We sell jewel boxes and toys that play a tune, and we want our own wind-up cylinder music box movement for them.
Box builders will fit it as one finished unit, without adding anything to make it sound.

1. It plays our cradle song over and over. The arrangement is 50 quavers long, uses the sixteen natural notes from B4 to C7 (A4 = 440 Hz), sounds up to three at once, and strikes some notes in consecutive quavers. One round takes 12 to 20 seconds.
2. One winding plays for at least 2.5 minutes.
3. A note struck again while it still rings must not buzz.
4. The tune can be followed 2 m away in a quiet room.
5. It is wound by hand from beneath, clockwise, with no more than 0.1 N·m. People will keep turning at the end: it must take 0.5 N·m there without damage.
6. A light wire worked by the box's lid must be able to stop the music at any point and let it go again, without harm.
7. It fits in a space 100 × 55 mm and 38 mm high, including whatever the hand turns. We cut the winding opening in the box to suit.
8. It weighs no more than 100 g.
9. It lives indoors, in a dry, closed box.
10. We need 50,000 a year. This is a middle-priced product: cost matters, but not at the expense of tuning.
11. The maker is a clockwork and small-parts shop. Its finest gear cutter is module 0.3, and its thinnest saw is 0.4 mm.

**Design reasoning**

**What the song and the hand demand**

1. One cylinder turn carries the whole song: 360° / 50 = 7.2° a quaver. Three cases govern: a three-note chord when the spring is nearly down, a hand pushing 0.5 N·m against the end of winding, and the lid wire stopping everything.

**Upright spring, lying cylinder**

2. Winding from beneath calls for an upright arbor. A standing cylinder would avoid a right-angle drive, but shell, plugs, wheel and pinion stack to 25.9 mm. With the 17.7 mm from key end to bedplate top that makes 43.6 mm, against 38. So the cylinder lies beside the spring barrel, driven by a crown wheel.
3. The bedplate is one zinc die casting with comb seat, cylinder post and feet. A sheet plate would be lighter, but its separate seat and post would add joints between comb and board.
4. A small plate moves little air, so the movement stands on a mahogany board, 88 × 50 × 3 mm. Screws would find little thread in 3 mm of wood; two soft wire ties go right through.

**Sixteen notes on twenty-two teeth**

5. Five notes, C6 and E6 among them, come in consecutive quavers. They get two teeth each, which take turns; so does G6, and no tooth is struck in two consecutive quavers. That makes 22 teeth. The 0.4 mm saw and 0.5 mm teeth set the pitch at 0.9 mm.
6. The comb is O1 tool steel, hardened. A plain tooth's thickness is f × L² / 825,000: for C7, 2,093 × 13.8² / 825,000 = 0.48 mm. B4 comes to 0.18 mm, which would sound faint. The seven lowest teeth therefore keep 0.55 mm at the butt, for stiffness, and over the last 6 mm, as a weight that brings the pitch back.
7. PET film dampers under those seven teeth meet the pin first and still the last note.
8. A solid brass cylinder would weigh about 42 g and break the mass limit. A 17 mm tube with a 0.5 mm wall weighs 5 g, but can't hold pins alone. The 117 spring steel pins, 0.4 mm thick, pass through it and stand 1.3 mm deep in 2 g of cast resin.

**Three turns from one spring**

9. The mainspring is 8 × 0.15 mm strip, 433 mm long. It gives 2π × 205,000 × (8 × 0.15³ / 12) / 433 = 6.7 N·mm a turn. If it ran right down, the music would drag and stall on a chord, so 2.75 turns of preload stay in: 18 N·mm at the bottom, 39 when wound.
10. A finger disc and a four-armed star end the travel after 1,120°. One star arm is left full and blocks the disc at both ends. A fifth arm would add a turn, but strain the strip 0.75%; it springs back from about 0.7%. Four arms give 0.64%, too near that rough limit to pass: set and fatigue at the eyes are to be tested before release.
11. At the stop, the force acts 2.04 mm from the arbor: 500 / 2.04 = 245 N. Disc and star are hardened C45. A riveted steel stud takes the force, not the star's screw. The arbor's 2.1 mm square sees 500 / (0.208 × 2.1³) = 260 MPa in shear, so the arbor is 42CrMo4, not free-cutting steel.
12. A spring steel click with two arms drives four ratchet teeth on the crown wheel. The key's right-hand thread tightens as it winds.

**Holding the tempo with air**

13. The crown wheel turns the cylinder 40:12. From the cylinder, 67:6, 39:6 and 24:2 give 871 fan turns a tune.
14. The last step is a worm. Spur gears at 6.5 a pair would need two more pairs, and a lying fan of 10 mm radius, 3.1 mm above the plate, would cut into it. The worm has two starts and a lead angle of 39° at the wheel's tips, so that the wheel can drive it.
15. The brass fan grips the worm's shaft by friction. The wire holds back only 39 / (3.33 × 871) = 0.013 N·mm there. The wings reach 10 mm from the shaft; at 9.7 mm a winding would last 2.4 minutes, against 2.5. Drag goes with depth times radius cubed, summed along the wing: the last 0.3 mm, 5 mm deep, adds 5 × (10⁴ − 9.7⁴) / 4 = 1,434 to 10,100, or 14%. That slows the fan from 3,600 to 3,600 / √1.14 = 3,370 rpm. The tips clear the frame by 0.5 mm.
16. Module 0.3 teeth need their depth set. The governor frame slides 1.2 mm on two pips to set the first mesh; the worm's top bearing sits off centre in a round cap, which is turned to set the last.

**How each family is made**

- Bedplate, drive wheel, key: zinc die cast, with draft; bores and threads are cut afterwards.
- Barrel: drawn from 0.76 mm brass, with rounded corners; holes follow drawing.
- Click, fan, governor frame: progressive dies, one thickness each, with relief beside bends.
- Finger disc, star, plugs, cap, and the blanks of the two flat brass gear wheels: stamped from strip; the steel ones are hardened.
- Arbor, axle, pinions, worm wheel, worm, pivot pin: turned from bar. Fine gears are hobbed; the worm is hardened and its pivots ground.
- Comb: blanked, milled beneath, slit, hardened, bevelled and ground to pitch.
- Mainspring: eyes are punched in the straight strip before coiling.
- Stud and spring hooks: cold headed. Shell: cut from tube and drilled for the pins. Pins and ties: from wire. Dampers: cut from film. Board: routed.
- Bought: screws, the coiled cross pin and the potting resin.

**Putting it together**

1. Rivet the stud into the barrel; add hooks, arbor, mainspring, click and drive wheel, greasing spring and ratchet. Screw this unit to the bedplate.
2. Pin the shell, cast the resin, and fit axle, plugs, wheel and pinion.
3. Lower the cylinder and slide its pivot into the barrel wall. Set end play with the pivot pin and lock it.
4. Fit both wheel shafts in the governor frame, bend its ear and wall shut, then add worm, fan and cap. Screw the governor on at the right mesh.
5. Pin on the finger disc, hold the fan, wind in the preload, then fit the star.
6. Fit the comb with its dampers; slide it to set the pins' lift at 0.25 mm.
7. Oil pivots and worm; grease crown teeth and stopwork. Tie on the board and screw on the key.

**Check against the brief**

1. Song: all sixteen notes are there, and chords of three; tuning is to be tested. A round takes 871 / 3,370 min = 15.5 s half wound. With drag rising as speed squared, I expect about 13.3 s fully wound and 19 s at the end: to be tested. If the last round overruns or the playing time falls short, the spring needs a longer strip and more preload; a change of fan mends one and harms the other.
2. Playing time: estimated at 2.6 minutes, against 2.5; a full winding is to be timed. The last click before the stop holds three turns, or ten tunes: 10 × 15.5 = 155 s at 3,370 rpm. The last round takes about 19 s, of the 20 allowed.
3. Buzz: to be tested, above all on undamped B5, struck again after two quavers; if it buzzes, more teeth need dampers.
4. Loudness: to be tested. The bass will be softer than the treble. The heaviest chord is estimated at 3 N·mm, of 5.5 at the cylinder before friction.
5. Winding: clockwise from beneath, 0.04 N·m from the spring, about 0.06 estimated with friction; to be tested. Stop at 0.5 N·m: to be tested. The barrel's thin top sees 245 / (2.8 × 0.76) = 115 MPa under the stud. The force also tips the stud, by 245 × 1.155 = 283 N·mm; the top's bending is to be worked out.
6. Lid wire: the force at the fan's tip is 0.0013 N; stopping without harm and restarting are to be tested.
7. Size: met, 88 × 50 × 34.2 mm, key included, against 100 × 55 × 38.
8. Mass: estimated at 89 g; to be weighed.
9. Dry indoor use: bare steel suits dry air, but the life of the oil and grease isn't shown and needs an ageing test.
10. Volume: the processes suit 50,000 a year, but the rate of setting 117 × 50,000 = 5.85 million pins is to be worked out. Cost: not costed; to be priced before release.
11. Shop limits: met, at module 0.3 and a 0.4 mm saw.

Weak spots still open:
- The cap's screw has only 0.8 mm of thread in the frame, and the stud's wall is 0.4 mm round its thread. The stop's force doesn't reach the stud's screw, and the cap's screw holds down only the worm's thrust, 0.16 / 3.85 = 0.04 N. Their tightening torque has to be worked out.
- The frame is bent shut over the pivots, and I expect a few governors in a hundred to need their second mesh fitted. The bending tool must hold the pivot holes within 0.07 mm, or the frame must change.
- The star could jam at a friction of roughly 0.22 to 0.28, and the worm could lock at about 0.4, so both depend on lubrication. If ageing brings them there, finger and star must be reshaped and the worm's lead made steeper.

design.py (build123d, millimetres) builds the pieces and their assembly, and ends with product, the parts list, where each made piece names the folder of its shop programs. Its other words: bodies: what moves as one, the first standing still; joins: how the copies of a body hold; joints: a tree, each at 0 in the pose drawn; stops: copies that meet at the end of a range; couples: gears, screws, belts and cables; followers: pushed along until they touch; plucks: bent aside at the tip; springs: their two ends; order: each copy with the way it comes from, and how far; show: about six seconds of the product at work; teeth: the notes of a comb; stands: false if it is held, hung or bolted down; mounted: what a wall, door or bench holds; pushed: stays until it is moved on; bends: pressed aside as the other moves; part_of: the larger machine; in_place: wound, tied or threaded where it sits; yearly: how many are made in a year; spec: the ratings, loads, sizes and flows of such a product; lead: screwed in along its way; tolerances: datums, sizes and fits that matter, by piece. Part 1 of 2:

FILE: design.py
"""Wind-up cylinder music box movement, 22 notes, tied to its sounding board."""
from math import acos, atan, cos, degrees, hypot, pi, radians, sin, sqrt, tan

from build123d import *

# Places are measured from the winding arbor, heights from the top of the bedplate.

# Board, key and ties
BOARD, BOARD_AT, BOARD_CORNER = (88, 50, 3), (23.2, -10.2), 1.5
KEY_HOLE = 7
KEY_TOP, KEY_STEM, KEY_NECK, KEY_WING, KEY_SPAN = -4.2, 5.6, 8, 5.5, 20
KEY_THREAD, KEY_THREAD_L, THREAD_RELIEF = 3, 6, 1.2
DECK = KEY_NECK + KEY_WING - KEY_TOP
TIES, TIE_HOLE, TIE_WIRE = [(-8, -14.6), (38, -14.6)], 2.4, 1
TIE_TURNS = [200, -12]

# Bedplate
PLATE_T, FOOT_H, DRAFT, RIM_R = 3.5, 2.5, 1.5, 0.4
PLATE = [(-5.6, -33.4, 2), (33.4, -33.4, 3), (38.4, -28.6, 10), (42.5, -9, 40), (42.5, 8, 6), (35.5, 14, 12), (-12.2, 14, 12), (-12.2, -4, 20), (-9.8, -18, 30)]
WINDOW = [(9, -17.2, 1), (11.4, -17.2, 1), (11.4, -9.6, 0.8), (38.6, -9.6, 2), (38.6, 6.5, 2), (35.5, 10.2, 3), (11, 10.2, 1), (11, -4.6, 0.8), (9, -4.6, 1)]
WORM_WINDOW = (-4.3, 1.6), (-20.8, -12.6)
FEET = [(*TIES[0], 4), (*TIES[1], 4), (31, 12, 3), (10, -30, 4)]
SPARE_HOLE, SPARE_AT = 1.8, (22.5, 12.1)
POST_X, POST_H, POST_W, POST_FOOT = 40.6, 8, 7.4, 14
SEAT = [(15, -32.8, 1), (32.6, -32.8, 1), (36.8, -28.8, 1), (36.8, -22.6, 0.6), (15, -26.7, 0.6)]
POCKETS = [([(-7.5, 9, 4), (-7.5, -6, 2), (-4, -10, 3), (-2, -30.5, 2), (6.5, -30.5, 1.5), (6.5, 9, 2)], 2),
           ([(13.8, -12, 1.5), (13.8, -30.8, 1.5), (32, -30.8, 2), (35, -27, 2), (35, -12, 1.5)], 2),
           ([(23.6, -27, 0.8), (23.6, -31, 0.8), (27.2, -31, 0.8), (27.2, -26.4, 0.8)], 7.3)]  # cored from below: outline and depth
BOSS_D, BOSS_H, PAD_D, PAD_X = 7, 0.25, 2.4, 9.4  # the drive wheel lies on the boss and, under the pinion, on the pad

# Barrel
BARREL_T, BARREL_BEND = 0.76, 0.7
BARREL_R, BARREL_H, STEP_R, STEP_H = 9.3, 12.2, 11.6, 3.3
FLANGE_X, FLANGE_Y = (-10.6, 11.3), (-12.9, 13.6)
BARREL_SCREWS = [(-8.5, -11), (9.1, 11.6)]
GATE_X, GATE_Y = (5, 15), (-9.6, 8)  # opening for the pinion

# Mainspring, arbor and click
SPRING_T, SPRING_W, SPRING_Z, SPRING_COILS, SPRING_TURN = 0.15, 8, 2.65, 12, 200
PRELOAD = 2.75
HOOK_D, HOOK_SEAT, HOOK_NECK, HOOK_HEAD, HOOK_STEP, HOOK_TURN = 0.9, 1.2, 1.2, 1.6, 0.2, 45
CORE_D, FLATS, JOURNAL, TOP_JOURNAL, PLAY, END_PLAY = 5, 4.2, 4, 3, 0.06, 0.15
HOOK_Z = SPRING_Z + SPRING_W / 2
SPRING_R = (CORE_D + SPRING_T) / 2 + 0.02, BARREL_R - BARREL_T - SPRING_T / 2 - 0.02
CLICK_T, CLICK_D, CLICK_Z, CLICK_BEND = 0.3, 16.6, 2.3, 1.2
PAWL_X, PAWL_W, PAWL_ROOT, PAWL_L, PAWL_DIP, PAWL_SLOT = 4, 1, 5.8, 8, 8, 0.35
RATCHET_TEETH, RATCHET_H, HUB_D = 4, 0.45, 6
RATCHET_TOOTH = [(1, -2.38), (1, -2.8), (4.9, -3.9, 0.3), (5.6, -2.38, 0.3)]  # its straight face stands square to the pawl
ARBOR_H, ARBOR_PIP, SQUARE, ARBOR_TURN, CROSS_PIN = 16.2, (0.9, 0.3), 2.1, -56, (0.8, 5)

# Stopwork
STUD_D, STUD_FLANGE, STUD_HEAD, STUD_STEP = 2.8, 4, 3.25, 0.3  # the star's pivot, riveted into the barrel
STOP_T, STOP_Z, STAR_X, STAR_TURN = 0.91, BARREL_H + STUD_STEP + 0.02, 6.9, 156
DISC_R, FINGER_R, FINGER_W, FINGER_TURN, NOTCH_R, NOTCH_X, SHOULDER_R = 3.25, 4.5, 1.4, -20, 0.7, 2.7, 0.4
FINGER_CORNER = 0.5  # the finger is blunt, so that its flank meets the star's horn
STAR_R, STAR_ARMS, HOLLOW_R, HORN_R = 4.2, 4, DISC_R + 0.05, 0.3
SLOT_FLOOR, SLOT_R, SLOT_FLARE = 2.25, 0.85, 23  # the star's slots are round at the floor, and each side opens by the flare
WINDING = 360 * (STAR_ARMS - 1) - 2 * FINGER_TURN

# Train. A gear is module, teeth, profile shift, addendum in modules, backlash
DRIVE_TEETH, DRIVE_R, DRIVE_T, CROWN_R, CROWN_H = 40, 10.6, 0.9, 9.4, 1
CROWN_ROOT, CROWN_CREST = (0.75, 1.35), (0.4, 0.3)  # a crown tooth's width at its inner and outer end: its flanks twist to roll on the pinion
PINION = (0.5, 12, 0.4, 1, 0)
CYLINDER_WHEEL, SECOND_PINION = (0.3, 67, -0.5, 1, 0.06), (0.3, 6, 0.5, 0.7, 0.05)  # the finest hob
SECOND_WHEEL, THIRD_PINION = (0.3, 39, -0.5, 1, 0.06), SECOND_PINION
WORM_WHEEL, WORM_ANGLE, WORM_STARTS = (0.3, 24, -1, 0.6, 0.02), 25, 2
WORM_TIP, WORM_ROOT, WORM_GAP, WORM_CENTRES, WORM_FOOT, WORM_POINT = 0.8, 0.32, 0.48, 4.26, 1.3, 0.25
WORM_LEAD = WORM_STARTS * pi * WORM_WHEEL[0] / cos(radians(WORM_ANGLE))
DRIVE_RATIO, HUB_TOP = DRIVE_TEETH / PINION[1], BOSS_H + DRIVE_T + RATCHET_H
AXIS_Z, TRAIN_Z = 5, 3.1
TIGHT, DRIVEN = 0.03, 0.07  # interference in a reamed and in a drilled hole
SECOND_Y = -sqrt((CYLINDER_WHEEL[0] * (CYLINDER_WHEEL[1] + SECOND_PINION[1]) / 2) ** 2 - (AXIS_Z - TRAIN_Z) ** 2)
THIRD_Y = SECOND_Y - SECOND_WHEEL[0] * (SECOND_WHEEL[1] + THIRD_PINION[1]) / 2
WORM_AT = 0, THIRD_Y - WORM_CENTRES
PINION_X, PINION_W, WHEEL_T, WHEEL_BORE = 9.7, 1.9, 1.21, 2.5
SECOND_X, SECOND_T, SECOND_BORE = 9.7, 0.61, 1.1
THIRD_X, THIRD_D, COLLAR, WORM_WHEEL_T, WORM_WHEEL_BORE = (8.6, 11.7), 1.2, (1.8, 1.2), 0.8, 1.2
WORM_HUB_D, WORM_HUB_L = 2.8, 1.9

# Cylinder
SHELL_D, SHELL_BORE, SHELL_X, SHELL_L = 17, 16, 15.5, 21.6
SCRIBE = 0.06  # depth of the line that marks the first track
PLUG_T, PLUG_SPIGOT, PLUG_PLAY, PLUG_BORE, AXLE_D = 0.61, 0.35, 0.2, 3, 3.5
AXLE_PIVOT, AXLE_PLAY, POINT_D, POINT_L, LEAD_IN = 1.2, 0.04, 2, 1.5, 0.3
AXLE_END = SHELL_X + SHELL_L + PLUG_T
PIN_D, PIN_L, PIN_PROUD = 0.4, 2.6, 0.8  # the thinnest drill
CEMENT_T = 1.6  # the pins pass through the thin shell, and stand in a lining of cement
PIN_R = SHELL_D / 2 + PIN_PROUD

# Comb
TOOTH_PITCH, TRACK_X, COMB_T, COMB_TOP = 0.9, 16.6, 1.52, 7
SLIT = 0.4  # the thinnest saw
HEEL_Y, ROOT_Y, ROOT_SLOPE = -32.6, -26.4, 0.19
COMB_X, COMB_SCREWS = (15.1, 36.55), [(20.1, -28.8), (30.7, -27.1)]
RELIEF_T, RELIEF_BACK = 0.55, 0.2  # the underside is milled to this thickness, from just behind the roots
TIP_T, TIP_BEVEL = 0.15, 30  # one bevel underneath leaves all tips the same land
LIFT = 0.25  # how far a pin raises a tooth; set by sliding the comb in its oversize holes
TIP_Y = -round(sqrt(PIN_R ** 2 - (COMB_TOP - TIP_T + LIFT - AXIS_Z) ** 2), 2)
NOTES = "B4 C5 D5 E5 F5 G5 G5 A5 B5 C6 C6 D6 D6 E6 E6 F6 G6 G6 A6 A6 B6 C7".split()
RING = 825000  # Hz mm: a steel tooth sounds this, times its thickness, over the square of its length
# So thin, the bass teeth would be faint: each keeps the milled thickness at its butt, which stiffens it, and at its tip, as a weight that brings it back to its note
BUTTS, WEIGHT_L = [3.95, 3.8, 3.5, 3.25, 3.1, 2.8, 2.85], 6
DAMPED, DAMPER, DAMPER_BACK = len(BUTTS), (0.45, 4, 0.05), 0.06  # film slips, glued by their rear third under the weights, which a pin brushes before it lifts the tooth
# The pins play a cradle song in quavers, a bar a line, with a rest to close the turn
TUNE = """E6,C6 E6,C6
G6,E6,C5 E5 G5,C6 E6,E5 E6,C6,G5 E5
G6,E6,C5 E5,G5 G5,C6 E5 E6,C6,G5 G6,E6,E5
C7,G5,C5 E5,C6 B6,B5,G5 A5,C6 G5,C7 A6,E5
A6,F6,B4 D5,B5 G6,D6,F5 G5,A5 D6,B5,F5 E6,C6,D5
F6,D6,B4 D5,G5 D6,B5,F5 G5,G6 D6,B5,F5 E6,C6,D5
F6,D6,B4 D5,G5 F5,B5 A5,A6 D6,B5,F5 F6,D6,D5
B6,D6,B4 A6,F6,D5 G6,D6,F5 G5,B5 B6,D6,F5 D5,G5,G6
C7,G5,C5 E5,G6 G5,E6 C6,C7""".split()
REST = 2
TRACKS = [TRACK_X + k * TOOTH_PITCH for k in range(len(NOTES))]

# Governor
FRAME_T, FRAME_BEND, FRAME_H = 0.91, 0.8, 12.2
FOLD = FRAME_T + FRAME_BEND
COLUMN_X, COLUMN_Y = (-2.4, 4.2), -33.4
WALL_X, WALL_Y, WALL_H, TAB_X, CHEEK_H = 14, (-26.6, -19), 6.6, 10.5, 4.8
EAR_X, EAR_Y, FAR_EAR_X, FAR_EAR_Y, CHEEK_Y = 9.4, (-15, -12.7), -4, (-19.4, -15.4), -9.4
PIVOT_D, PIVOT_L, PIVOT_HOLE, SHAKE = 0.6, 0.55, 0.65, 0.1
PIPS, PIP_D, PIP_H, PIP_SLIDE = [(1, -28), (4, -16)], 1.8, 0.5, (-0.9, 0.3)  # they keep the frame square in two slots while it slides into mesh
FRAME_SCREW, OVAL_Y, OVAL, OVAL_SUNK = (6.7, -21.9), -22.1, (6.6, 4.2), 0.3  # the screw's seat, an oval dish; its front is longer, to keep the slot off its rim
FRAME_SLOT_Y, FRAME_SLOT = -22.4, (4.1, 2.2)
CAP_AT, CAP_D, CAP_T, CAP_PIT = (1.3, -23), 5.8, 1.21, 0.7
BEAD_R, BEAD_H, BEAD_L = 1.05, 0.6, 1.4
FAN_T, FAN_R, FAN_TOP, FAN_H, FAN_TIP, FAN_TURN = 0.3, 10, 10.6, 3.3, (5.6, 7.8, 5), 60
CREASE, TONGUE_W, TONGUE_SLOT, TONGUE_ROOT, TONGUE_RISE = 35, 0.7, 0.4, 5.2, 4.3  # the fan's grip on its shaft

# Slotted screws: thread, length, head diameter, head height, slot
COMB_SCREW, FRAME_BOLT, CAP_SCREW, BARREL_SCREW = (3, 8, 6, 1.8, 0.8), (2, 4, 4, 1.3, 0.5), (1.6, 2, 3.2, 1, 0.4), (1.6, 4, 3, 1.1, 0.4)
STAR_SCREW, LOCK_SCREW = (2, 2, 3.8, 1.3, 0.5), (2, 2.5)

UP = (Align.CENTER, Align.CENTER, Align.MIN)
DOWN = (Align.CENTER, Align.CENTER, Align.MAX)


def polar(r, angle):
    return r * cos(radians(angle)), r * sin(radians(angle))


def upward(face):
    return face if face.normal_at().Z > 0 else -face


def outline(corners):
    """A polygon whose corners are (x, y) or (x, y, radius)."""
    with BuildSketch() as shape:
        Polygon(*[c[:2] for c in corners], align=None)
        for x, y, radius in (c for c in corners if len(c) == 3):
            fillet(shape.vertices().sort_by_distance((x, y, 0))[0], radius)
    return upward(shape.face())


def box_outline(xs, ys, radius=None):
    return [(x, y, radius) if radius else (x, y) for x, y in zip((xs[0], xs[1], xs[1], xs[0]), (ys[0], ys[0], ys[1], ys[1]))]


def turned(start, *lands):
    """A shaft along Z from start; each land is (diameter, where it ends)."""
    with BuildPart() as shaft:
        for d, end in lands:
            with Locations((0, 0, start)):
                Cylinder(d / 2, end - start, align=UP)
            start = end
    return shaft.part


def tip_radius(gear, helix=0):
    module, teeth, shift, addendum, _ = gear
    return module * (teeth / 2 / cos(radians(helix)) + shift + addendum)


def gear_face(gear, helix=0):
    """Involute teeth of 20 degrees, the first on +X."""
    module, teeth, shift, _, backlash = gear
    pitch, tip = module * teeth / 2 / cos(radians(helix)), tip_radius(gear, helix)
    pressure = atan(tan(radians(20)) / cos(radians(helix)))
    root, base = pitch + module * (shift - 1.25), pitch * cos(pressure)

    def half(r):
        rolled = acos(min(base / r, 1))
        thick = pi / 2 + 2 * shift * tan(radians(20)) - backlash / module
        return degrees(thick / teeth + tan(pressure) - pressure - tan(rolled) + rolled)

    low, step = max(root, base), 360 / teeth
    with BuildLine() as tooth:
        for side in (-1, 1):
            ThreePointArc([polar(r, side * half(r)) for r in (low, (low + tip) / 2, tip)])
            if root < base:
                Line(polar(root, side * half(root)), polar(base, side * half(root)))
        RadiusArc(polar(tip, -half(tip)), polar(tip, half(tip)), -tip)
        RadiusArc(polar(root, half(root)), polar(root, step - half(root)), -root)
    return upward(Face(Wire([Rot(Z=k * step) * edge for k in range(teeth) for edge in tooth.edges()])))


def bend(start, width, angle, t, radius):
    """A bend of sheet that leaves the plane start along its X, up if angle is positive; and the plane of the leg beyond."""
    hinge = Axis(start.from_local_coords((0, 0, t + radius if angle > 0 else -radius)), start.y_dir * (-1 if angle > 0 else 1))
    edge = Face(Wire.make_polygon([start.from_local_coords((0, y, z)) for y, z in box_outline(width, (0, t))]))
    beyond = Location(hinge.position) * Location((0, 0, 0), hinge.direction, abs(angle)) * Location(-hinge.position)
    return Solid.revolve(edge, abs(angle), hinge), Plane(beyond * start.location)


def flange(on, fold, t, radius):
    """Adds a bent leg to the leg on; fold is (where the bend starts, heading, width, angle, the leg's outline)."""
    at, heading, width, angle, corners = fold
    knee, leg = bend(Plane(on.location * Location(at, heading)), width, angle, t, radius)
    add(knee)
    extrude(leg * outline(corners), t)
    return leg


def make_board():
    with BuildPart() as board:
        with BuildSketch():
            with Locations(BOARD_AT):
                RectangleRounded(*BOARD[:2], BOARD_CORNER)
            Circle(KEY_HOLE / 2, mode=Mode.SUBTRACT)
            with Locations(*TIES):
                Circle(TIE_HOLE / 2, mode=Mode.SUBTRACT)
        extrude(amount=-BOARD[2])
    return board.part


def tie_path():
    """A wire folded to an eye under the board; both legs are bent over the bedplate's edge."""
    r, under = TIE_WIRE / 2, -(PLATE_T + FOOT_H + BOARD[2])
    leg = [(4.7, 1.1, -1), (3.9, 1, r), (0, r + 0.06, r), (0, r + 0.06, under - 0.1), (0, 2.3, under - 1.5), (0, 1.2, under - 3.6)]
    return leg + [(x, -y, z) for x, y, z in reversed(leg)]


def make_tie():
    with BuildPart() as tie:
        with BuildLine() as path:
            FilletPolyline(tie_path(), radius=TIE_WIRE)
        with BuildSketch(Plane(tie_path()[0], z_dir=Vector(tie_path()[1]) - Vector(tie_path()[0]))):
            Circle(TIE_WIRE / 2)
        sweep(path=path.wire())
    return tie.part


def worm_window():
    return extrude(Plane.XY.offset(-PLATE_T) * outline(box_outline(*WORM_WINDOW, 0.8)), PLATE_T, taper=DRAFT, mode=Mode.PRIVATE)


def bedplate_casting(stock=0):
    seat_h = COMB_TOP - COMB_T + stock
    post = [(-POST_FOOT / 2 - 3, 0), (-POST_FOOT / 2 + 1.5, 0, 3), (-POST_W / 2, POST_H, 0.8), (POST_W / 2, POST_H, 0.8), (POST_FOOT / 2 - 1.5, 0, 3), (POST_FOOT / 2 + 3, 0)]
    with BuildPart() as plate:
        underside = Plane.XY.offset(-PLATE_T)
        extrude(underside * outline(PLATE), PLATE_T + POST_H + 1, taper=DRAFT)
        extrude(underside * outline(WINDOW), PLATE_T + POST_H + 1, taper=-DRAFT, mode=Mode.SUBTRACT)
        extrude(Plane.YZ * outline([(-40, 0), *post, (40, 0), (40, 20), (-40, 20)]), 50, both=True, mode=Mode.SUBTRACT)
        extrude(outline(box_outline((-20, POST_X - 3), (-40, 40))), 20, mode=Mode.SUBTRACT)
        fillet(plate.faces().sort_by(Axis.Z)[-1].edges().sort_by(Axis.X)[-1], RIM_R)  # over the post and all round the plate
        extrude(outline(SEAT), seat_h, taper=3)
        fillet(plate.edges(Select.LAST).group_by(Axis.Z)[0], 0.35)
        for x, d in ((0, BOSS_D), (PAD_X, PAD_D)):
            with Locations((x, 0)):
                Cone(d / 2 + 0.1, d / 2, BOSS_H, align=UP)
        for corners, depth in POCKETS:
            core = extrude(underside * outline(corners), depth, taper=2 * DRAFT, mode=Mode.PRIVATE)
            add(core.fillet(0.35, core.faces().sort_by(Axis.Z)[-1].edges()), mode=Mode.SUBTRACT)
        for place, d in (((0, 0), BOSS_D), (FRAME_SCREW, 5)):
            with Locations((*place, -PLATE_T)):
                Cone(d / 2, d / 2 + 0.1, 2.3, align=UP)
        for x, y, d in FEET:
            with Locations((x, y, -PLATE_T)):
                Cone(d / 2 - 0.15, d / 2, FOOT_H, align=DOWN)
        for places, d in (([SPARE_AT], SPARE_HOLE), (TIES, TIE_HOLE)):
            with Locations(*places):
                Cone(d / 2 - 0.1, d / 2 + 0.05, PLATE_T + FOOT_H, align=DOWN, mode=Mode.SUBTRACT)
        with Locations(*[(x, y, seat_h) for x, y in COMB_SCREWS]):
            Cone(0.9, 1.1, seat_h + 0.6, align=DOWN, mode=Mode.SUBTRACT)
        add(worm_window(), mode=Mode.SUBTRACT)
        with BuildSketch(), Locations(*[(x, y + sum(PIP_SLIDE) / 2) for x, y in PIPS]):
            SlotCenterToCenter(PIP_SLIDE[1] - PIP_SLIDE[0], PIP_D + 0.1, rotation=90)
        extrude(amount=-PIP_H - 0.15, taper=DRAFT, mode=Mode.SUBTRACT)
        with BuildSketch(), Locations((FRAME_SCREW[0], OVAL_Y + sum(PIP_SLIDE) / 2)):  # bed for the governor's dished seat
            SlotOverall(OVAL[0] + 1 + PIP_SLIDE[1] - PIP_SLIDE[0], OVAL[1] + 1, rotation=90)
        extrude(amount=-OVAL_SUNK, taper=30, mode=Mode.SUBTRACT)
    return plate.part


def make_bedplate():
    with BuildPart() as plate:
        add(bedplate_casting())
        for places, d in (([(0, 0)], JOURNAL), (COMB_SCREWS, COMB_SCREW[0]), (BARREL_SCREWS, BARREL_SCREW[0]), ([FRAME_SCREW], FRAME_BOLT[0])):
            with Locations(*places):
                Cylinder(d / 2, 2 * COMB_TOP, mode=Mode.SUBTRACT)
        with Locations((POST_X, 0, AXIS_Z)):
            Cylinder(POINT_D / 2, 6, rotation=(0, 90, 0), mode=Mode.SUBTRACT)
            Cylinder(LOCK_SCREW[0] / 2, 6, align=UP, mode=Mode.SUBTRACT)
    return plate.part


def barrel_section(rim, side):
    """The drawn cup's outer (side 1) or inner (side 0) line, from the axis to the rim."""
    t, out = BARREL_T * (1 - side), BARREL_BEND + BARREL_T * side
    hollow = 2 * BARREL_BEND + BARREL_T - out
    return [(0, BARREL_H - t), (BARREL_R - t, BARREL_H - t, out), (BARREL_R - t, STEP_H - t, hollow),
            (STEP_R - t, STEP_H - t, out), (STEP_R - t, BARREL_T - t, hollow), (rim, BARREL_T - t)]


def make_barrel():
    (x0, x1), (y0, y1) = FLANGE_X, FLANGE_Y
    with BuildSketch() as rim:
        Circle(STEP_R + BARREL_BEND + 0.1)
        add(outline([(x0, y0, 1.2), (-5, y0, 0.5), (-4.2, -11), (0, 0), (x0 - 1, -3)]))
        add(outline([(x1, y1, 1.5), (0, y1, 12), (-6.5, 10), (0, 0), (x1, 0)]))
        add(outline(box_outline(GATE_X, GATE_Y, 0.6)), mode=Mode.SUBTRACT)
        Circle(BARREL_R + 0.15)
    with BuildPart() as barrel:
        revolve(Plane.XZ * outline(barrel_section(20, 1) + barrel_section(20, 0)[::-1]), Axis.Z)
        extrude(rim.sketch, BARREL_H, mode=Mode.INTERSECT)
        for places, d in (([(0, 0)], TOP_JOURNAL), ([(STAR_X, 0)], STUD_D), (BARREL_SCREWS, BARREL_SCREW[0] + 0.2)):
            with Locations(*places):
                Cylinder(d / 2, BARREL_H, align=UP, mode=Mode.SUBTRACT)
        for turn, z, d in ((0, AXIS_Z, AXLE_PIVOT), (HOOK_TURN, HOOK_Z, HOOK_D)):
            with Locations(Rot(Z=turn) * Pos(BARREL_R, 0, z) * Rot(Y=90)):
                Cylinder(d / 2, 3, mode=Mode.SUBTRACT)
    return barrel.part


HOOK_LANDS = [(HOOK_D + TIGHT, 0), (HOOK_NECK, HOOK_STEP), (HOOK_HEAD, 2 * HOOK_STEP)]


def make_spring_hook():  # a knurled stud; the spring's eye passes over its head and pulls on its neck
    return turned(-BARREL_T, *HOOK_LANDS)

def spring_arcs():
    """The half turns of the coil, clockwise from the inner end: centre, radius, start angle."""
    step = (SPRING_R[1] - SPRING_R[0]) / SPRING_COILS / 2
    return [((step * (k % 2), 0), SPRING_R[0] + k * step, 180 * (k % 2)) for k in range(2 * SPRING_COILS + 1)]


EYE_D = HOOK_HEAD + 0.05
SPRING_EYES = [(r, turn - SPRING_TURN + side * degrees((EYE_D - HOOK_NECK) / 2 / r), EYE_D) for r, turn, side in zip(SPRING_R, (ARBOR_TURN + 180, HOOK_TURN), (-1, 1))]

def make_mainspring():
    with BuildPart() as spring:
        with BuildSketch():
            with BuildLine():
                for side in (-SPRING_T / 2, SPRING_T / 2):
                    for centre, radius, start in spring_arcs():
                        CenterArc(centre, radius + side, start, -180)
                for x in (SPRING_R[0], -SPRING_R[1]):
                    Line((x - SPRING_T / 2, 0), (x + SPRING_T / 2, 0))
            make_face()
        extrude(amount=SPRING_W)
        for radius, turn, d in SPRING_EYES:
            with BuildPart(mode=Mode.SUBTRACT):
                with Locations(Rot(Z=turn) * Pos(radius, 0, SPRING_W / 2) * Rot(Y=90)):
                    Cylinder(d / 2, 3)
                with BuildSketch():
                    Circle(radius + SPRING_T * 0.7)
                    Circle(radius - SPRING_T * 0.7, mode=Mode.SUBTRACT)
                extrude(amount=SPRING_W, mode=Mode.INTERSECT)
    return spring.part


ARBOR_LANDS = [(KEY_THREAD, KEY_TOP - THREAD_RELIEF), (KEY_THREAD - 0.7, KEY_TOP), (JOURNAL - PLAY, HUB_TOP + END_PLAY),
               (CORE_D, BARREL_H - BARREL_T - END_PLAY), (TOP_JOURNAL - PLAY, ARBOR_H)]
CROSS_PIN_Z = STOP_Z + STOP_T + CROSS_PIN[0] / 2 + 0.02


def make_arbor():
    with BuildPart() as arbor:
        add(turned(KEY_TOP - KEY_THREAD_L, *ARBOR_LANDS))
        ends = arbor.edges().filter_by(GeomType.CIRCLE).sort_by(Axis.Z)
        chamfer([ends[0], ends[-1]], 0.4)
        add(turned(ARBOR_H, (ARBOR_PIP[0], ARBOR_H + ARBOR_PIP[1])))
        with Locations((0, 0, STOP_Z)), PolarLocations(SQUARE / 2 + 1, 4):
            Box(2, 4, 5, align=UP, mode=Mode.SUBTRACT)
        with Locations((0, 0, CLICK_Z + CLICK_T)), PolarLocations(FLATS / 2 + 1, 2):
            Box(2, 4, 2, align=DOWN, mode=Mode.SUBTRACT)
        with Locations((0, 0, CROSS_PIN_Z)):
            Cylinder(CROSS_PIN[0] / 2, 6, rotation=(0, 90, 0), mode=Mode.SUBTRACT)
        with Locations((-CORE_D / 2, 0, HOOK_Z)):
            Cylinder(HOOK_D / 2, 2 * HOOK_SEAT, rotation=(0, 90, 0), mode=Mode.SUBTRACT)
    return arbor.part


def make_spring_pin(d, length):  # ISO 8750, at its free diameter
    with BuildPart() as pin:
        Cylinder((d + DRIVEN) / 2, length, align=UP)
        chamfer(pin.edges().filter_by(GeomType.CIRCLE), 0.1)
    return pin.part


def key_casting():
    with BuildPart() as key:
        waist = Plane.XY.offset(-KEY_NECK)
        extrude(waist * outline(box_outline((-KEY_SPAN / 2, KEY_SPAN / 2), (-1.2, 1.2), 1)), -KEY_WING, taper=2)
        extrude(Plane.XZ * outline([(-KEY_SPAN / 2, 0), *box_outline((-KEY_SPAN / 2, KEY_SPAN / 2), (-KEY_NECK - KEY_WING, 0), 4)[:2], (KEY_SPAN / 2, 0)]), 3, both=True, mode=Mode.INTERSECT)
        with Locations(waist):
            Cone(KEY_STEM / 2 + 0.15, KEY_STEM / 2, KEY_NECK, align=UP)
            Cone(KEY_STEM / 2 - 0.6, KEY_STEM / 2 + 0.15, 2.5, align=DOWN)
    return key.part


def make_key():
    with BuildPart() as key:
        add(key_casting())
        add(turned(-KEY_THREAD_L - 2, (KEY_THREAD - 0.5, -KEY_THREAD_L - 1), (KEY_THREAD, 0)), mode=Mode.SUBTRACT)
    return key.part


def crown_section(widths, inset):
    inner, outer = CROWN_R + inset, DRIVE_R - 0.05 - inset
    return outline([(inner, -widths[0] / 2), (outer, -widths[1] / 2), (outer, widths[1] / 2), (inner, widths[0] / 2)])


def make_drive_wheel():
    """A crown wheel, with the ratchet round its hub."""
    web = Plane.XY.offset(DRIVE_T)
    tooth = loft([web * crown_section(CROWN_ROOT, 0), web.offset(CROWN_H) * crown_section(CROWN_CREST, 0.06)])
    catch = extrude(web * outline(RATCHET_TOOTH), RATCHET_H, taper=DRAFT)
    with BuildPart() as wheel:
        Cone(DRIVE_R + 0.03, DRIVE_R, DRIVE_T, align=UP)
        with Locations(web):
            Cone(HUB_D / 2, HUB_D / 2 - 0.05, RATCHET_H, align=UP)
        with PolarLocations(0, RATCHET_TEETH):
            add(catch)
        with PolarLocations(0, DRIVE_TEETH, 180 / DRIVE_TEETH):
            add(tooth)
        Hole(JOURNAL / 2)
    return wheel.part


PAWLS = [((side * PAWL_X, side * PAWL_ROOT), -90 * side, (-PAWL_W / 2, PAWL_W / 2), -PAWL_DIP, box_outline((0, PAWL_L), (-PAWL_W / 2, PAWL_W / 2))) for side in (1, -1)]


def click_plate():
    with BuildSketch() as hole:
        Circle(CORE_D / 2 + 0.04)
        Rectangle(FLATS + 0.08, CORE_D + 1, mode=Mode.INTERSECT)
    with BuildSketch() as plate:
        Circle(CLICK_D / 2)
        add(hole.sketch, mode=Mode.SUBTRACT)
        with PolarLocations(0, 2):
            add(outline(box_outline((PAWL_X - PAWL_W / 2 - PAWL_SLOT, PAWL_X + PAWL_W / 2 + PAWL_SLOT), (PAWL_ROOT - PAWL_L - 0.8, PAWL_ROOT), 0.2)), mode=Mode.SUBTRACT)
            with Locations((PAWL_X, PAWL_ROOT)), GridLocations(PAWL_W + PAWL_SLOT, 0, 2, 1):  # the slots end round, behind the pawl's bend
                SlotCenterToCenter(PAWL_SLOT, PAWL_SLOT, rotation=90, mode=Mode.SUBTRACT)
    return plate.face()


def make_click():  # its disc is also the floor of the mainspring
    with BuildPart() as click:
        extrude(click_plate(), CLICK_T)
        for pawl in PAWLS:
            flange(Plane.XY, pawl, CLICK_T, CLICK_BEND)
    return click.part


def make_finger_disc():
    with BuildPart() as disc:
        with BuildSketch() as plan:
            Circle(DISC_R)
            with Locations((NOTCH_X, FINGER_W / 2 + NOTCH_R), (NOTCH_X, -FINGER_W / 2 - NOTCH_R)):
                Circle(NOTCH_R, mode=Mode.SUBTRACT)
            with Locations((NOTCH_X, 0)):
                Rectangle(2, FINGER_W + NOTCH_R, align=(Align.MIN, Align.CENTER), mode=Mode.SUBTRACT)
            RectangleRounded(FINGER_R, FINGER_W, FINGER_CORNER, align=(Align.MIN, Align.CENTER))
            fillet([v for v in plan.vertices() if abs(v.Y) > 2], SHOULDER_R)
            RectangleRounded(SQUARE + 0.1, SQUARE + 0.1, 0.1, rotation=ARBOR_TURN - FINGER_TURN, mode=Mode.SUBTRACT)
        extrude(amount=STOP_T)
    return disc.part


def make_star_wheel():
    apex = SLOT_FLOOR + SLOT_R - SLOT_R / sin(radians(SLOT_FLARE))
    slot = outline([(apex, 0, SLOT_R), *[(STAR_X, side * (STAR_X - apex) * tan(radians(SLOT_FLARE))) for side in (-1, 1)]])
    with BuildPart() as star:
        with BuildSketch() as plan:
            Circle(STAR_R)  # the first arm stays full: it is the stop
            Polygon((0, 0), *[polar(STAR_X, 360 * (k + 0.5) / STAR_ARMS) for k in range(STAR_ARMS)], align=None)
            with Locations(*[polar(STAR_X, 360 * k / STAR_ARMS) for k in range(1, STAR_ARMS)]):
                Circle(HOLLOW_R, mode=Mode.SUBTRACT)
            with PolarLocations(0, STAR_ARMS, 180 / STAR_ARMS):
                add(slot, mode=Mode.SUBTRACT)
            fillet([v for v in plan.vertices() if hypot(v.X, v.Y) > HOLLOW_R and abs(v.Y) > 1], HORN_R)
            Circle(STUD_D / 2 + 0.05, mode=Mode.SUBTRACT)
        extrude(amount=STOP_T)
    return star.part


STUD_LANDS = [(STUD_D, 0), (STUD_FLANGE, STUD_STEP), (STUD_D, STUD_STEP + STOP_T + SHAKE)]


def make_star_stud():  # its tail is spread under the barrel's top
    room = Pos(-STAR_X, 0, -BARREL_H) * revolve(Plane.XZ * outline([*barrel_section(20, 0), (20, 0), (0, 0)]), Axis.Z)
    with BuildPart() as stud:
        add(turned(-BARREL_T - STUD_STEP, (STUD_HEAD, -BARREL_T)))
        add(room, mode=Mode.INTERSECT)
        add(turned(-BARREL_T - STUD_STEP, *STUD_LANDS))
        Hole(STAR_SCREW[0] / 2)
    return stud.part


def make_screw(d, length, head, high, slot, crown=0.45):
    with BuildPart() as screw:
        with BuildSketch(Plane.XZ):
            with BuildLine():
                rim = head / 2, high * (1 - crown)
                Polyline((0, high), (0, -length), (d / 2, -length), (d / 2, 0), (head / 2, 0), rim)
                TangentArc((0, high), rim, tangent=(1, 0))
            make_face()
        revolve(axis=Axis.Z)
        chamfer(screw.edges().sort_by(Axis.Z)[0], d / 10)
        with Locations((0, 0, high)):
            Box(2 * head, slot, high * 1.1, mode=Mode.SUBTRACT)
    return screw.part


def make_lock_screw():  # ISO 4766
    d, length = LOCK_SCREW
    with BuildPart() as screw:
        Cylinder(d / 2, length, align=DOWN)
        chamfer(screw.edges().filter_by(GeomType.CIRCLE), 0.3)
        Box(2 * d, 0.3, 1.5, mode=Mode.SUBTRACT)
    return screw.part


def pin_places():
    """Track and angle of each pin; where two teeth share a note they take turns."""
    tracks = {note: [x for x, tuned in zip(TRACKS, NOTES) if tuned == note] for note in NOTES}
    places = []
    for beat, chord in enumerate(TUNE):
        for note in chord.split(","):
            tracks[note].reverse()
            places.append((tracks[note][0], 180 + 360 * (beat + 1) / (len(TUNE) + REST)))
    return places


def pin_seats():
    return [Rot(Z=angle) * Pos(PIN_R - PIN_L, 0, x - SHELL_X) * Rot(Y=90) for x, angle in pin_places()]


def make_shell():
    with BuildPart() as shell:
        Cylinder(SHELL_D / 2, SHELL_L, align=UP)
        Cylinder(SHELL_BORE / 2, SHELL_L, align=UP, mode=Mode.SUBTRACT)
        line = Plane.XZ * Pos(SHELL_D / 2, TRACK_X - SHELL_X) * outline([(-SCRIBE, 0), (SCRIBE, -SCRIBE * 1.15), (SCRIBE, SCRIBE * 1.15)])
        revolve(line, Axis.Z, mode=Mode.SUBTRACT)
        with Locations(*pin_seats()):
            Cylinder(PIN_D / 2, PIN_L, align=UP, mode=Mode.SUBTRACT)
    return shell.part


def make_pin():
    return turned(0, (PIN_D, PIN_L))


def make_cement():  # resin, poured into the pinned shell, which spins until it has set
    with BuildPart() as cement:
        with BuildSketch(Plane.XY.offset(PLUG_SPIGOT)):
            Circle(SHELL_BORE / 2)
            Circle(SHELL_BORE / 2 - CEMENT_T, mode=Mode.SUBTRACT)
        extrude(amount=SHELL_L - 2 * PLUG_SPIGOT)
        with Locations(*pin_seats()):
            Cylinder(PIN_D / 2, PIN_L, align=UP, mode=Mode.SUBTRACT)
    return cement.part


def make_plug():
    """A blanked disc, whose middle is pushed half through to centre it in the shell."""
    with BuildPart() as plug:
        Cylinder(SHELL_D / 2, PLUG_T, align=DOWN)
        for z, mode in ((0, Mode.ADD), (-PLUG_T, Mode.SUBTRACT)):
            with Locations((0, 0, z)):
                Cylinder((SHELL_BORE - PLUG_PLAY) / 2, PLUG_SPIGOT, align=UP, mode=mode)
        Hole(PLUG_BORE / 2)
    return plug.part


AXLE_START = BARREL_R - BARREL_T + END_PLAY
AXLE_LANDS = [(AXLE_PIVOT - AXLE_PLAY, BARREL_R + SHAKE), (WHEEL_BORE + TIGHT, PINION_X + PINION_W + WHEEL_T), (PLUG_BORE + TIGHT, SHELL_X + PLUG_SPIGOT),
              (AXLE_D, SHELL_X + SHELL_L - PLUG_SPIGOT - SHAKE), (PLUG_BORE + TIGHT, AXLE_END)]


def make_axle():  # the plugs' seats are knurled
    with BuildPart() as axle:
        add(turned(AXLE_START, *AXLE_LANDS))
        rims = axle.edges().filter_by(GeomType.CIRCLE).filter_by(lambda edge: edge.radius > 1).sort_by(Axis.Z)
        chamfer([rims[0], rims[-1]], LEAD_IN)
        with Locations((0, 0, AXLE_END)):
            Hole(AXLE_PIVOT / 2, POINT_L + 0.5)
    return axle.part


POINT_LANDS = [(AXLE_PIVOT - AXLE_PLAY, 0), (POINT_D - 0.04, 4.8)]


def make_pivot_pin():
    with BuildPart() as pin:
        add(turned(-POINT_L, *POINT_LANDS))
        chamfer(pin.edges().sort_by(Axis.Z)[-1], 0.3)
    return pin.part


def make_wheel(gear, t, bore):
    with BuildPart() as wheel:
        extrude(gear_face(gear), t)
        Hole(bore / 2)
    return wheel.part


PIVOT_END = WALL_X - FRAME_T + PIVOT_L
SHOULDER_X = WALL_X - FRAME_T - SHAKE
SECOND_START, THIRD_START = EAR_X - PIVOT_L, FAR_EAR_X + FRAME_T - PIVOT_L
SECOND_LANDS = [(PIVOT_D, EAR_X + SHAKE), (SECOND_BORE + DRIVEN, SECOND_X + SECOND_T), (2 * tip_radius(SECOND_PINION), SHOULDER_X), (PIVOT_D, PIVOT_END)]
# The worm wheel slips over the lead, and is pressed over its knurled seat against the collar
THIRD_LANDS = [(PIVOT_D, FAR_EAR_X + FRAME_T + SHAKE), (WORM_WHEEL_BORE - 0.05, WORM_AT[0] - WORM_WHEEL_T / 2 - WORM_HUB_L), (WORM_WHEEL_BORE + DRIVEN, WORM_AT[0] + WORM_WHEEL_T / 2),
               (COLLAR[0], WORM_AT[0] + COLLAR[1]), (THIRD_D, THIRD_X[0]), (2 * tip_radius(THIRD_PINION), THIRD_X[1]), (THIRD_D, SHOULDER_X), (PIVOT_D, PIVOT_END)]


def make_pinion_shaft(gear, start, lands):
    """The thickest land of the shaft carries the leaves."""
    k = lands.index(max(lands))
    with BuildPart() as shaft:
        add(turned(start, *lands[:k]))
        extrude(Plane.XY.offset(lands[k - 1][1]) * gear_face(gear), lands[k][1] - lands[k - 1][1])
        add(turned(lands[k][1], *lands[k + 1:]))
    return shaft.part


def make_third_pinion():
    with BuildPart() as shaft:
        add(make_pinion_shaft(THIRD_PINION, THIRD_START, THIRD_LANDS))
        with Locations((0, 0, THIRD_LANDS[3][1])):
            Cone(COLLAR[0] / 2, THIRD_D / 2, COLLAR[0] - THIRD_D, align=UP)
    return shaft.part


def make_worm_wheel():
    twist = degrees(WORM_WHEEL_T * sin(radians(WORM_ANGLE)) / (WORM_WHEEL[0] * WORM_WHEEL[1] / 2))
    with BuildPart() as wheel:
        face = Pos(Z=-WORM_WHEEL_T / 2) * Rot(Z=-twist / 2) * gear_face(WORM_WHEEL, WORM_ANGLE)
        add(Solid.extrude_linear_with_rotation(face, (0, 0, 0), (0, 0, WORM_WHEEL_T), twist))
        with Locations((0, 0, -WORM_WHEEL_T / 2)):
            Cylinder(WORM_HUB_D / 2, WORM_HUB_L, align=DOWN)
        Hole(WORM_WHEEL_BORE / 2)
    return wheel.part


WORM_LANDS = [(PIVOT_D, WORM_FOOT), (2 * WORM_TIP, FAN_TOP - FAN_H), (PIVOT_D, FRAME_H + CAP_PIT)]  # the fan sits on the worm's plain top


def make_worm():
    flank = WORM_GAP / 2 + (WORM_TIP + 0.1 - WORM_ROOT) * tan(radians(20))
    gap = Plane.XZ * outline([(WORM_ROOT, -WORM_GAP / 2), (WORM_TIP + 0.1, -flank), (WORM_TIP + 0.1, flank), (WORM_ROOT, WORM_GAP / 2)])
    groove = Solid.sweep(gap, Wire([Edge.make_helix(WORM_LEAD, WORM_LEAD, WORM_ROOT)]), is_frenet=True)
    with BuildPart() as worm:
        add(turned(0.02, *WORM_LANDS))
        chamfer(worm.edges().sort_by(Axis.Z)[-1], WORM_POINT)  # the thrust bears on this point, or friction would lock the worm
        for start in range(WORM_STARTS):
            for turn in range(-2, 1):
                add(Pos(Z=TRAIN_Z + turn * WORM_LEAD) * Rot(Z=360 * start / WORM_STARTS) * groove, mode=Mode.SUBTRACT)
    return worm.part


BAND, HALF_H = FAN_H / 2 - TONGUE_W - TONGUE_SLOT, FAN_H / 2
CREASE_X = (PIVOT_D + FAN_T * cos(radians(CREASE))) / 2 / sin(radians(CREASE)) + 2 * FAN_T * tan(radians(CREASE / 2))
CREASE_L = (CREASE_X - 2 * FAN_T * tan(radians(CREASE / 2))) / cos(radians(CREASE)) - FAN_T * (2 * tan(radians(CREASE / 2)) + tan(radians(CREASE)))
WING = [(FAN_TIP[0], -HALF_H), (FAN_TIP[1], HALF_H - FAN_TIP[2]), (FAN_R, HALF_H - FAN_TIP[2], 0.2), (FAN_R, HALF_H, 0.2)]
NECK = [(TONGUE_ROOT, HALF_H), (TONGUE_ROOT, HALF_H - TONGUE_W), (TONGUE_ROOT + 0.4, HALF_H - TONGUE_W), (TONGUE_ROOT + 0.4, BAND), (CREASE_X, BAND)]
FIRST_WING = [(-x, *rest) for x, *rest in WING + NECK + [(x, -y) for x, y in reversed(NECK)]]
SECOND_WING = [(0, -BAND), (0.4, -BAND), (0.4, -HALF_H), *[(x - CREASE_X, *rest) for x, *rest in WING], (0.4, HALF_H), (0.4, BAND), (0, BAND)]
CREASE_FLAT = box_outline((0, CREASE_L), (-BAND, BAND))
CREASES = [((-CREASE_X, 0), 0, (-BAND, BAND), -CREASE, CREASE_FLAT), ((CREASE_L, 0), 0, (-BAND, BAND), 2 * CREASE, CREASE_FLAT), ((CREASE_L, 0), 0, (-BAND, BAND), -CREASE, SECOND_WING)]
TONGUES = [((-TONGUE_ROOT, 0), 0, ys, TONGUE_RISE, box_outline((0, TONGUE_ROOT + 0.6), ys)) for ys in ((HALF_H - TONGUE_W, HALF_H), (-HALF_H, TONGUE_W - HALF_H))]


def make_fan():
    """Two springy tongues press the worm's shaft into a crease between the wings."""
    with BuildPart() as fan:
        extrude(outline(FIRST_WING), FAN_T)
        for tongue in TONGUES:
            flange(Plane.XY, tongue, FAN_T, FAN_T)
        leg = Plane.XY
        for crease in CREASES:
            leg = flange(leg, crease, FAN_T, FAN_T)
    return fan.part


ARM_L = CAP_AT[1] - COLUMN_Y - FOLD
# The base has a relief notch beside the wall's bend
FRAME_BASE = [(COLUMN_X[0], COLUMN_Y + FOLD), (13.1, COLUMN_Y + FOLD, 2), (13.1, WALL_Y[0] - 1, 0.3), (WALL_X - FOLD - 0.6, WALL_Y[0] - 1, 0.3), (WALL_X - FOLD - 0.6, WALL_Y[0], 0.3),
              (WALL_X - FOLD, WALL_Y[0]), (WALL_X - FOLD, WALL_Y[1]), (EAR_X - FOLD + 2, WALL_Y[1], 1), (EAR_X - FOLD, WALL_Y[1] + 2, 1), (EAR_X - FOLD, EAR_Y[1]), (WORM_AT[0] + 0.9, EAR_Y[1], 1),
              (WORM_AT[0] + 0.9, THIRD_Y - 3.35, 0.4), (WORM_AT[0] - 1.3, THIRD_Y - 3.35, 0.4), (WORM_AT[0] - 1.3, FAR_EAR_Y[1], 0.4), (FAR_EAR_X + FOLD, FAR_EAR_Y[1]),
              (FAR_EAR_X + FOLD, FAR_EAR_Y[0] - 1.2, 0.5), (-5, FAR_EAR_Y[0] - 1.6, 1), (-6.4, -25, 1.5), (COLUMN_X[0], -28, 1)]
COLUMN = ((0, COLUMN_Y + FOLD), -90, COLUMN_X, 90, box_outline((0, FRAME_H - 2 * FOLD), COLUMN_X))

ARM = ((FRAME_H - 2 * FOLD, 0), 0, COLUMN_X, 90, [(0, COLUMN_X[0]), (4.2, COLUMN_X[0], 1), (6, -1.2, 1.5), (ARM_L - 0.55, -1.2, 0.5),
       (ARM_L + 2.1, 1.45, 0.5), (ARM_L + 2.1, 3.2, 1), (5.4, 3.2, 1), (4, COLUMN_X[1], 0.6), (0, COLUMN_X[1])])

WALL = ((WALL_X - FOLD, 0), 0, WALL_Y, 90, [(0, WALL_Y[0]), (WALL_H - 2 * FOLD, WALL_Y[0]), (WALL_H - 2 * FOLD, WALL_Y[1]), (CHEEK_H - FOLD, WALL_Y[1]),
        (CHEEK_H - FOLD, CHEEK_Y, 0.8), (0.1, CHEEK_Y, 0.8), (0.1, WALL_Y[1]), (0, WALL_Y[1])])
TAB = ((WALL_H - 2 * FOLD, 0), 0, WALL_Y, 90, [(0, WALL_Y[0]), (WALL_X - FOLD - TAB_X, WALL_Y[0], 1), (WALL_X - FOLD - TAB_X, WALL_Y[1], 1), (0, WALL_Y[1])])
EAR = ((EAR_X - FOLD, 0), 0, EAR_Y, 90, [(0, EAR_Y[0]), (CHEEK_H - FOLD, EAR_Y[0] + 2, 1), (CHEEK_H - FOLD, CHEEK_Y, 0.8), (0.1, CHEEK_Y, 0.8), (0.1, EAR_Y[1]), (0, EAR_Y[1])])


def far_ear(angle):
    back, front = -FAR_EAR_Y[1], -FAR_EAR_Y[0]
    return (FAR_EAR_X + FOLD, 0), 180, (back, front), angle, [(0, back), (CHEEK_H - FOLD, back + 0.5, 1), (CHEEK_H - FOLD, front - 0.5, 1), (0, front)]


def bead():
    """The stiffener round the corner between column and arm, about the bend's axis."""
    sunk = FOLD + BEAD_H - BEAD_R
    with BuildPart() as swelling:
        with BuildLine() as path:
            FilletPolyline((-BEAD_L, sunk), (sunk, sunk), (sunk, -BEAD_L), radius=sunk)
        with BuildSketch(Plane.YZ.offset(-BEAD_L)), Locations((sunk, 0)):
            Circle(BEAD_R)
        sweep(path=path.wire())
        fillet([edge for face in swelling.faces().filter_by(GeomType.PLANE) for edge in face.edges()], BEAD_R - 0.1)
        extrude(outline([(-4, -4), (FOLD - 0.3, -4), (FOLD - 0.3, FOLD - 0.3, FOLD - 0.3), (-4, FOLD - 0.3)]), 2, both=True, mode=Mode.SUBTRACT)
    return swelling.part


def folded_frame(ear_angle):
    with BuildPart() as frame:
        extrude(outline(FRAME_BASE), FRAME_T)
        column = flange(Plane.XY, COLUMN, FRAME_T, FRAME_BEND)
        flange(column, ARM, FRAME_T, FRAME_BEND)
        wall = flange(Plane.XY, WALL, FRAME_T, FRAME_BEND)
        flange(wall, TAB, FRAME_T, FRAME_BEND)
        near, far = [flange(Plane.XY, fold, FRAME_T, FRAME_BEND) for fold in (EAR, far_ear(ear_angle))]
        for leg, y in ((wall, SECOND_Y), (wall, THIRD_Y), (near, SECOND_Y), (far, -THIRD_Y)):
            with Locations(leg.location * Pos(TRAIN_Z - FOLD, y, FRAME_T / 2)):
                Cylinder(PIVOT_HOLE / 2, 1.2, mode=Mode.SUBTRACT)
        for at, d in (((*WORM_AT, 0), PIVOT_HOLE), ((*CAP_AT, FRAME_H), CAP_SCREW[0])):
            with Locations(at):
                Cylinder(d / 2, 3, mode=Mode.SUBTRACT)
        for z, mode in ((0, Mode.ADD), (FRAME_T, Mode.SUBTRACT)):
            with Locations(*[(x, y, z) for x, y in PIPS]):
                Cylinder(PIP_D / 2, PIP_H, align=DOWN, mode=mode)
            with BuildSketch(Plane.XY.offset(z)), Locations((FRAME_SCREW[0], OVAL_Y)):
                SlotOverall(*[size + 2 * OVAL_SUNK for size in OVAL], rotation=90)
            extrude(amount=-OVAL_SUNK, taper=45, mode=mode)
        with BuildSketch(), Locations((FRAME_SCREW[0], FRAME_SLOT_Y)):
            SlotOverall(*FRAME_SLOT, rotation=90)
        extrude(amount=FRAME_T, both=True, mode=Mode.SUBTRACT)
    return frame.part


def make_governor_frame():
    """The far ear and the wall's free end stand open until the pinions are in, and are then bent shut."""
    with BuildPart() as frame:
        add(folded_frame(90))
        corner, floor = Pos(sum(COLUMN_X) / 2, COLUMN_Y + FOLD, FRAME_H - FOLD) * Plane.YZ.location * Rot(Z=90), FRAME_BEND + BEAD_H
        add(corner * bead())
        extrude(corner * outline([(-BEAD_L / 2, -BEAD_L / 2), (floor, -BEAD_L / 2), (floor, floor, floor), (-BEAD_L / 2, floor)]), 0.75, both=True, mode=Mode.SUBTRACT)
    return frame.part


PIT_AT = WORM_AT[0] - CAP_AT[0], WORM_AT[1] - CAP_AT[1]


def make_cap():
    with BuildPart() as cap:
        Cylinder(CAP_D / 2, CAP_T, align=UP)
        Hole(CAP_SCREW[0] / 2 + 0.05)
        with Locations(PIT_AT):  # the worm's top bearing, off centre to set the mesh
            Cylinder(PIVOT_HOLE / 2, CAP_PIT, align=UP, mode=Mode.SUBTRACT)
            with Locations((0, 0, CAP_PIT)):
                Cone(PIVOT_HOLE / 2, 0, PIVOT_HOLE / 2 / tan(radians(59)), align=UP, mode=Mode.SUBTRACT)
    return cap.part


def root_y(x):
    return ROOT_Y + (x - TRACK_X) * ROOT_SLOPE


def hertz(note):
    steps = "C D EF G A B".index(note[0]) - 9 + 12 * (int(note[1]) - 4)
    return round(440 * 2 ** (steps / 12), 1)


SLITS = [x + TOOTH_PITCH / 2 for x in TRACKS[:-1]]
FIELD_X = TRACK_X - 0.75, TRACKS[-1] + (TOOTH_PITCH - SLIT) / 2
STUBS = [(FIELD_X[0] - SLIT / 2, -26.9, -25.2), (FIELD_X[1] + SLIT / 2, root_y(FIELD_X[1]), -19.8)]  # slit's place, its root, the stub's end
SLIT_ROOTS = sorted([(x, root_y(x)) for x in SLITS] + [stub[:2] for stub in STUBS])
COMB = [(COMB_X[0], HEEL_Y, 0.8), (32.6, HEEL_Y, 0.8), (COMB_X[1], -28.8, 0.8), (COMB_X[1], STUBS[1][2]), (FIELD_X[1], STUBS[1][2]),
        (FIELD_X[1], TIP_Y), (FIELD_X[0], TIP_Y), (FIELD_X[0], STUBS[0][2]), (COMB_X[0], STUBS[0][2])]
TOOTH_ROOTS = [(left + right) / 2 for (_, left), (_, right) in zip(SLIT_ROOTS, SLIT_ROOTS[1:])]


def leaf(k):
    """The part of a tooth that is ground to its note: its sides, its two ends and its thickness."""
    root, sides = TOOTH_ROOTS[k], (SLIT_ROOTS[k][0], SLIT_ROOTS[k + 1][0])
    ends = (root + BUTTS[k], TIP_Y - WEIGHT_L) if k < DAMPED else (root, TIP_Y)
    return sides, ends, round(hertz(NOTES[k]) * (TIP_Y - root) ** 2 / RING, 3)


LEAVES = [leaf(k) for k in range(len(NOTES))]


def make_comb():
    relief = [*[(x, root_y(x) - RELIEF_BACK) for x in COMB_X], *[(x, TIP_Y) for x in COMB_X[::-1]]]
    with BuildPart() as comb:
        extrude(outline(COMB), -COMB_T)
        for area, t in ((relief, RELIEF_T), *[(box_outline(xs, ys), t) for xs, ys, t in LEAVES]):
            extrude(Plane.XY.offset(-t) * outline(area), -COMB_T, mode=Mode.SUBTRACT)
        bevel = [(TIP_Y, -TIP_T), (TIP_Y - COMB_T / tan(radians(TIP_BEVEL)), -TIP_T - COMB_T), (TIP_Y, -TIP_T - COMB_T)]
        extrude(Plane.YZ * outline(bevel), COMB_X[1], mode=Mode.SUBTRACT)
        with BuildSketch():
            with Locations(*SLIT_ROOTS):
                Rectangle(SLIT, 20, align=(Align.CENTER, Align.MIN))
            with Locations(*COMB_SCREWS):
                Circle(COMB_SCREW[0] / 2 + 0.2)
        extrude(amount=-COMB_T, mode=Mode.SUBTRACT)
    return comb.part


def make_damper():
    with BuildPart() as damper:
        Box(*DAMPER, align=(Align.CENTER, Align.MAX, Align.MAX))
    return damper.part


def at(x, y, z):
    return [x, y, z + DECK]


def upright(x, y, z, turn=0):
    return Location(at(x, y, z), turn)


def across(x, y, z, turn=0):
    """The piece's Z along +X; its own X is turned from +Y toward +Z."""
    return Pos(at(x, y, z)) * Plane.YZ.location * Rot(Z=turn)


def meshed(turn, wheel, pinion, line):
    """The turn of a pinion that meshes with a wheel along the given line of centres."""
    return line + 180 + (180 - (turn - line) * wheel[1]) / pinion[1]


if __name__ == "__main__":
    second_turn = meshed(0, CYLINDER_WHEEL, SECOND_PINION, 180 + degrees(acos(-SECOND_Y / hypot(SECOND_Y, AXIS_Z - TRAIN_Z))))
    third_turn = meshed(0, SECOND_WHEEL, THIRD_PINION, 180)
    on_arbor, on_shell = upright(0, 0, 0, ARBOR_TURN), across(SHELL_X, 0, AXIS_Z)
    tie, pin, plug, hook, damper = make_tie(), make_pin(), make_plug(), make_spring_hook(), make_damper()
    comb_screw, barrel_screw = make_screw(*COMB_SCREW), make_screw(*BARREL_SCREW)
    assembly = Compound(children=[
        upright(0, 0, -PLATE_T - FOOT_H) * make_board(),  # Board-1
        upright(0, 0, 0) * make_bedplate(),  # Bedplate-1
        *[upright(*place, 0, turn) * tie for place, turn in zip(TIES, TIE_TURNS)],  # Tie
        upright(0, 0, 0) * make_barrel(),  # Barrel-1
        *[upright(*place, BARREL_T, turn) * barrel_screw for place, turn in zip(BARREL_SCREWS, (30, -55))],  # Barrel screw
        upright(*polar(BARREL_R - BARREL_T, HOOK_TURN), HOOK_Z, HOOK_TURN) * Rot(Y=-90) * hook,  # Spring hook-1
        upright(0, 0, SPRING_Z, SPRING_TURN) * make_mainspring(),  # Mainspring-1
        on_arbor * make_arbor(),  # Arbor-1
        on_arbor * Pos(-CORE_D / 2, 0, HOOK_Z) * Rot(Y=-90) * hook,  # Spring hook-2
        on_arbor * Pos(Z=CLICK_Z) * make_click(),  # Click-1
        on_arbor * Pos(Z=BOSS_H) * make_drive_wheel(),  # Drive wheel-1
        on_arbor * Pos(Z=KEY_TOP) * make_key(),  # Key-1
        on_arbor * Pos(-CROSS_PIN[1] / 2, 0, CROSS_PIN_Z) * Rot(Y=90) * make_spring_pin(*CROSS_PIN),  # Cross pin-1
        upright(0, 0, STOP_Z, FINGER_TURN) * make_finger_disc(),  # Finger disc-1
        upright(STAR_X, 0, STOP_Z, STAR_TURN) * make_star_wheel(),  # Star wheel-1
        upright(STAR_X, 0, BARREL_H) * make_star_stud(),  # Star stud-1
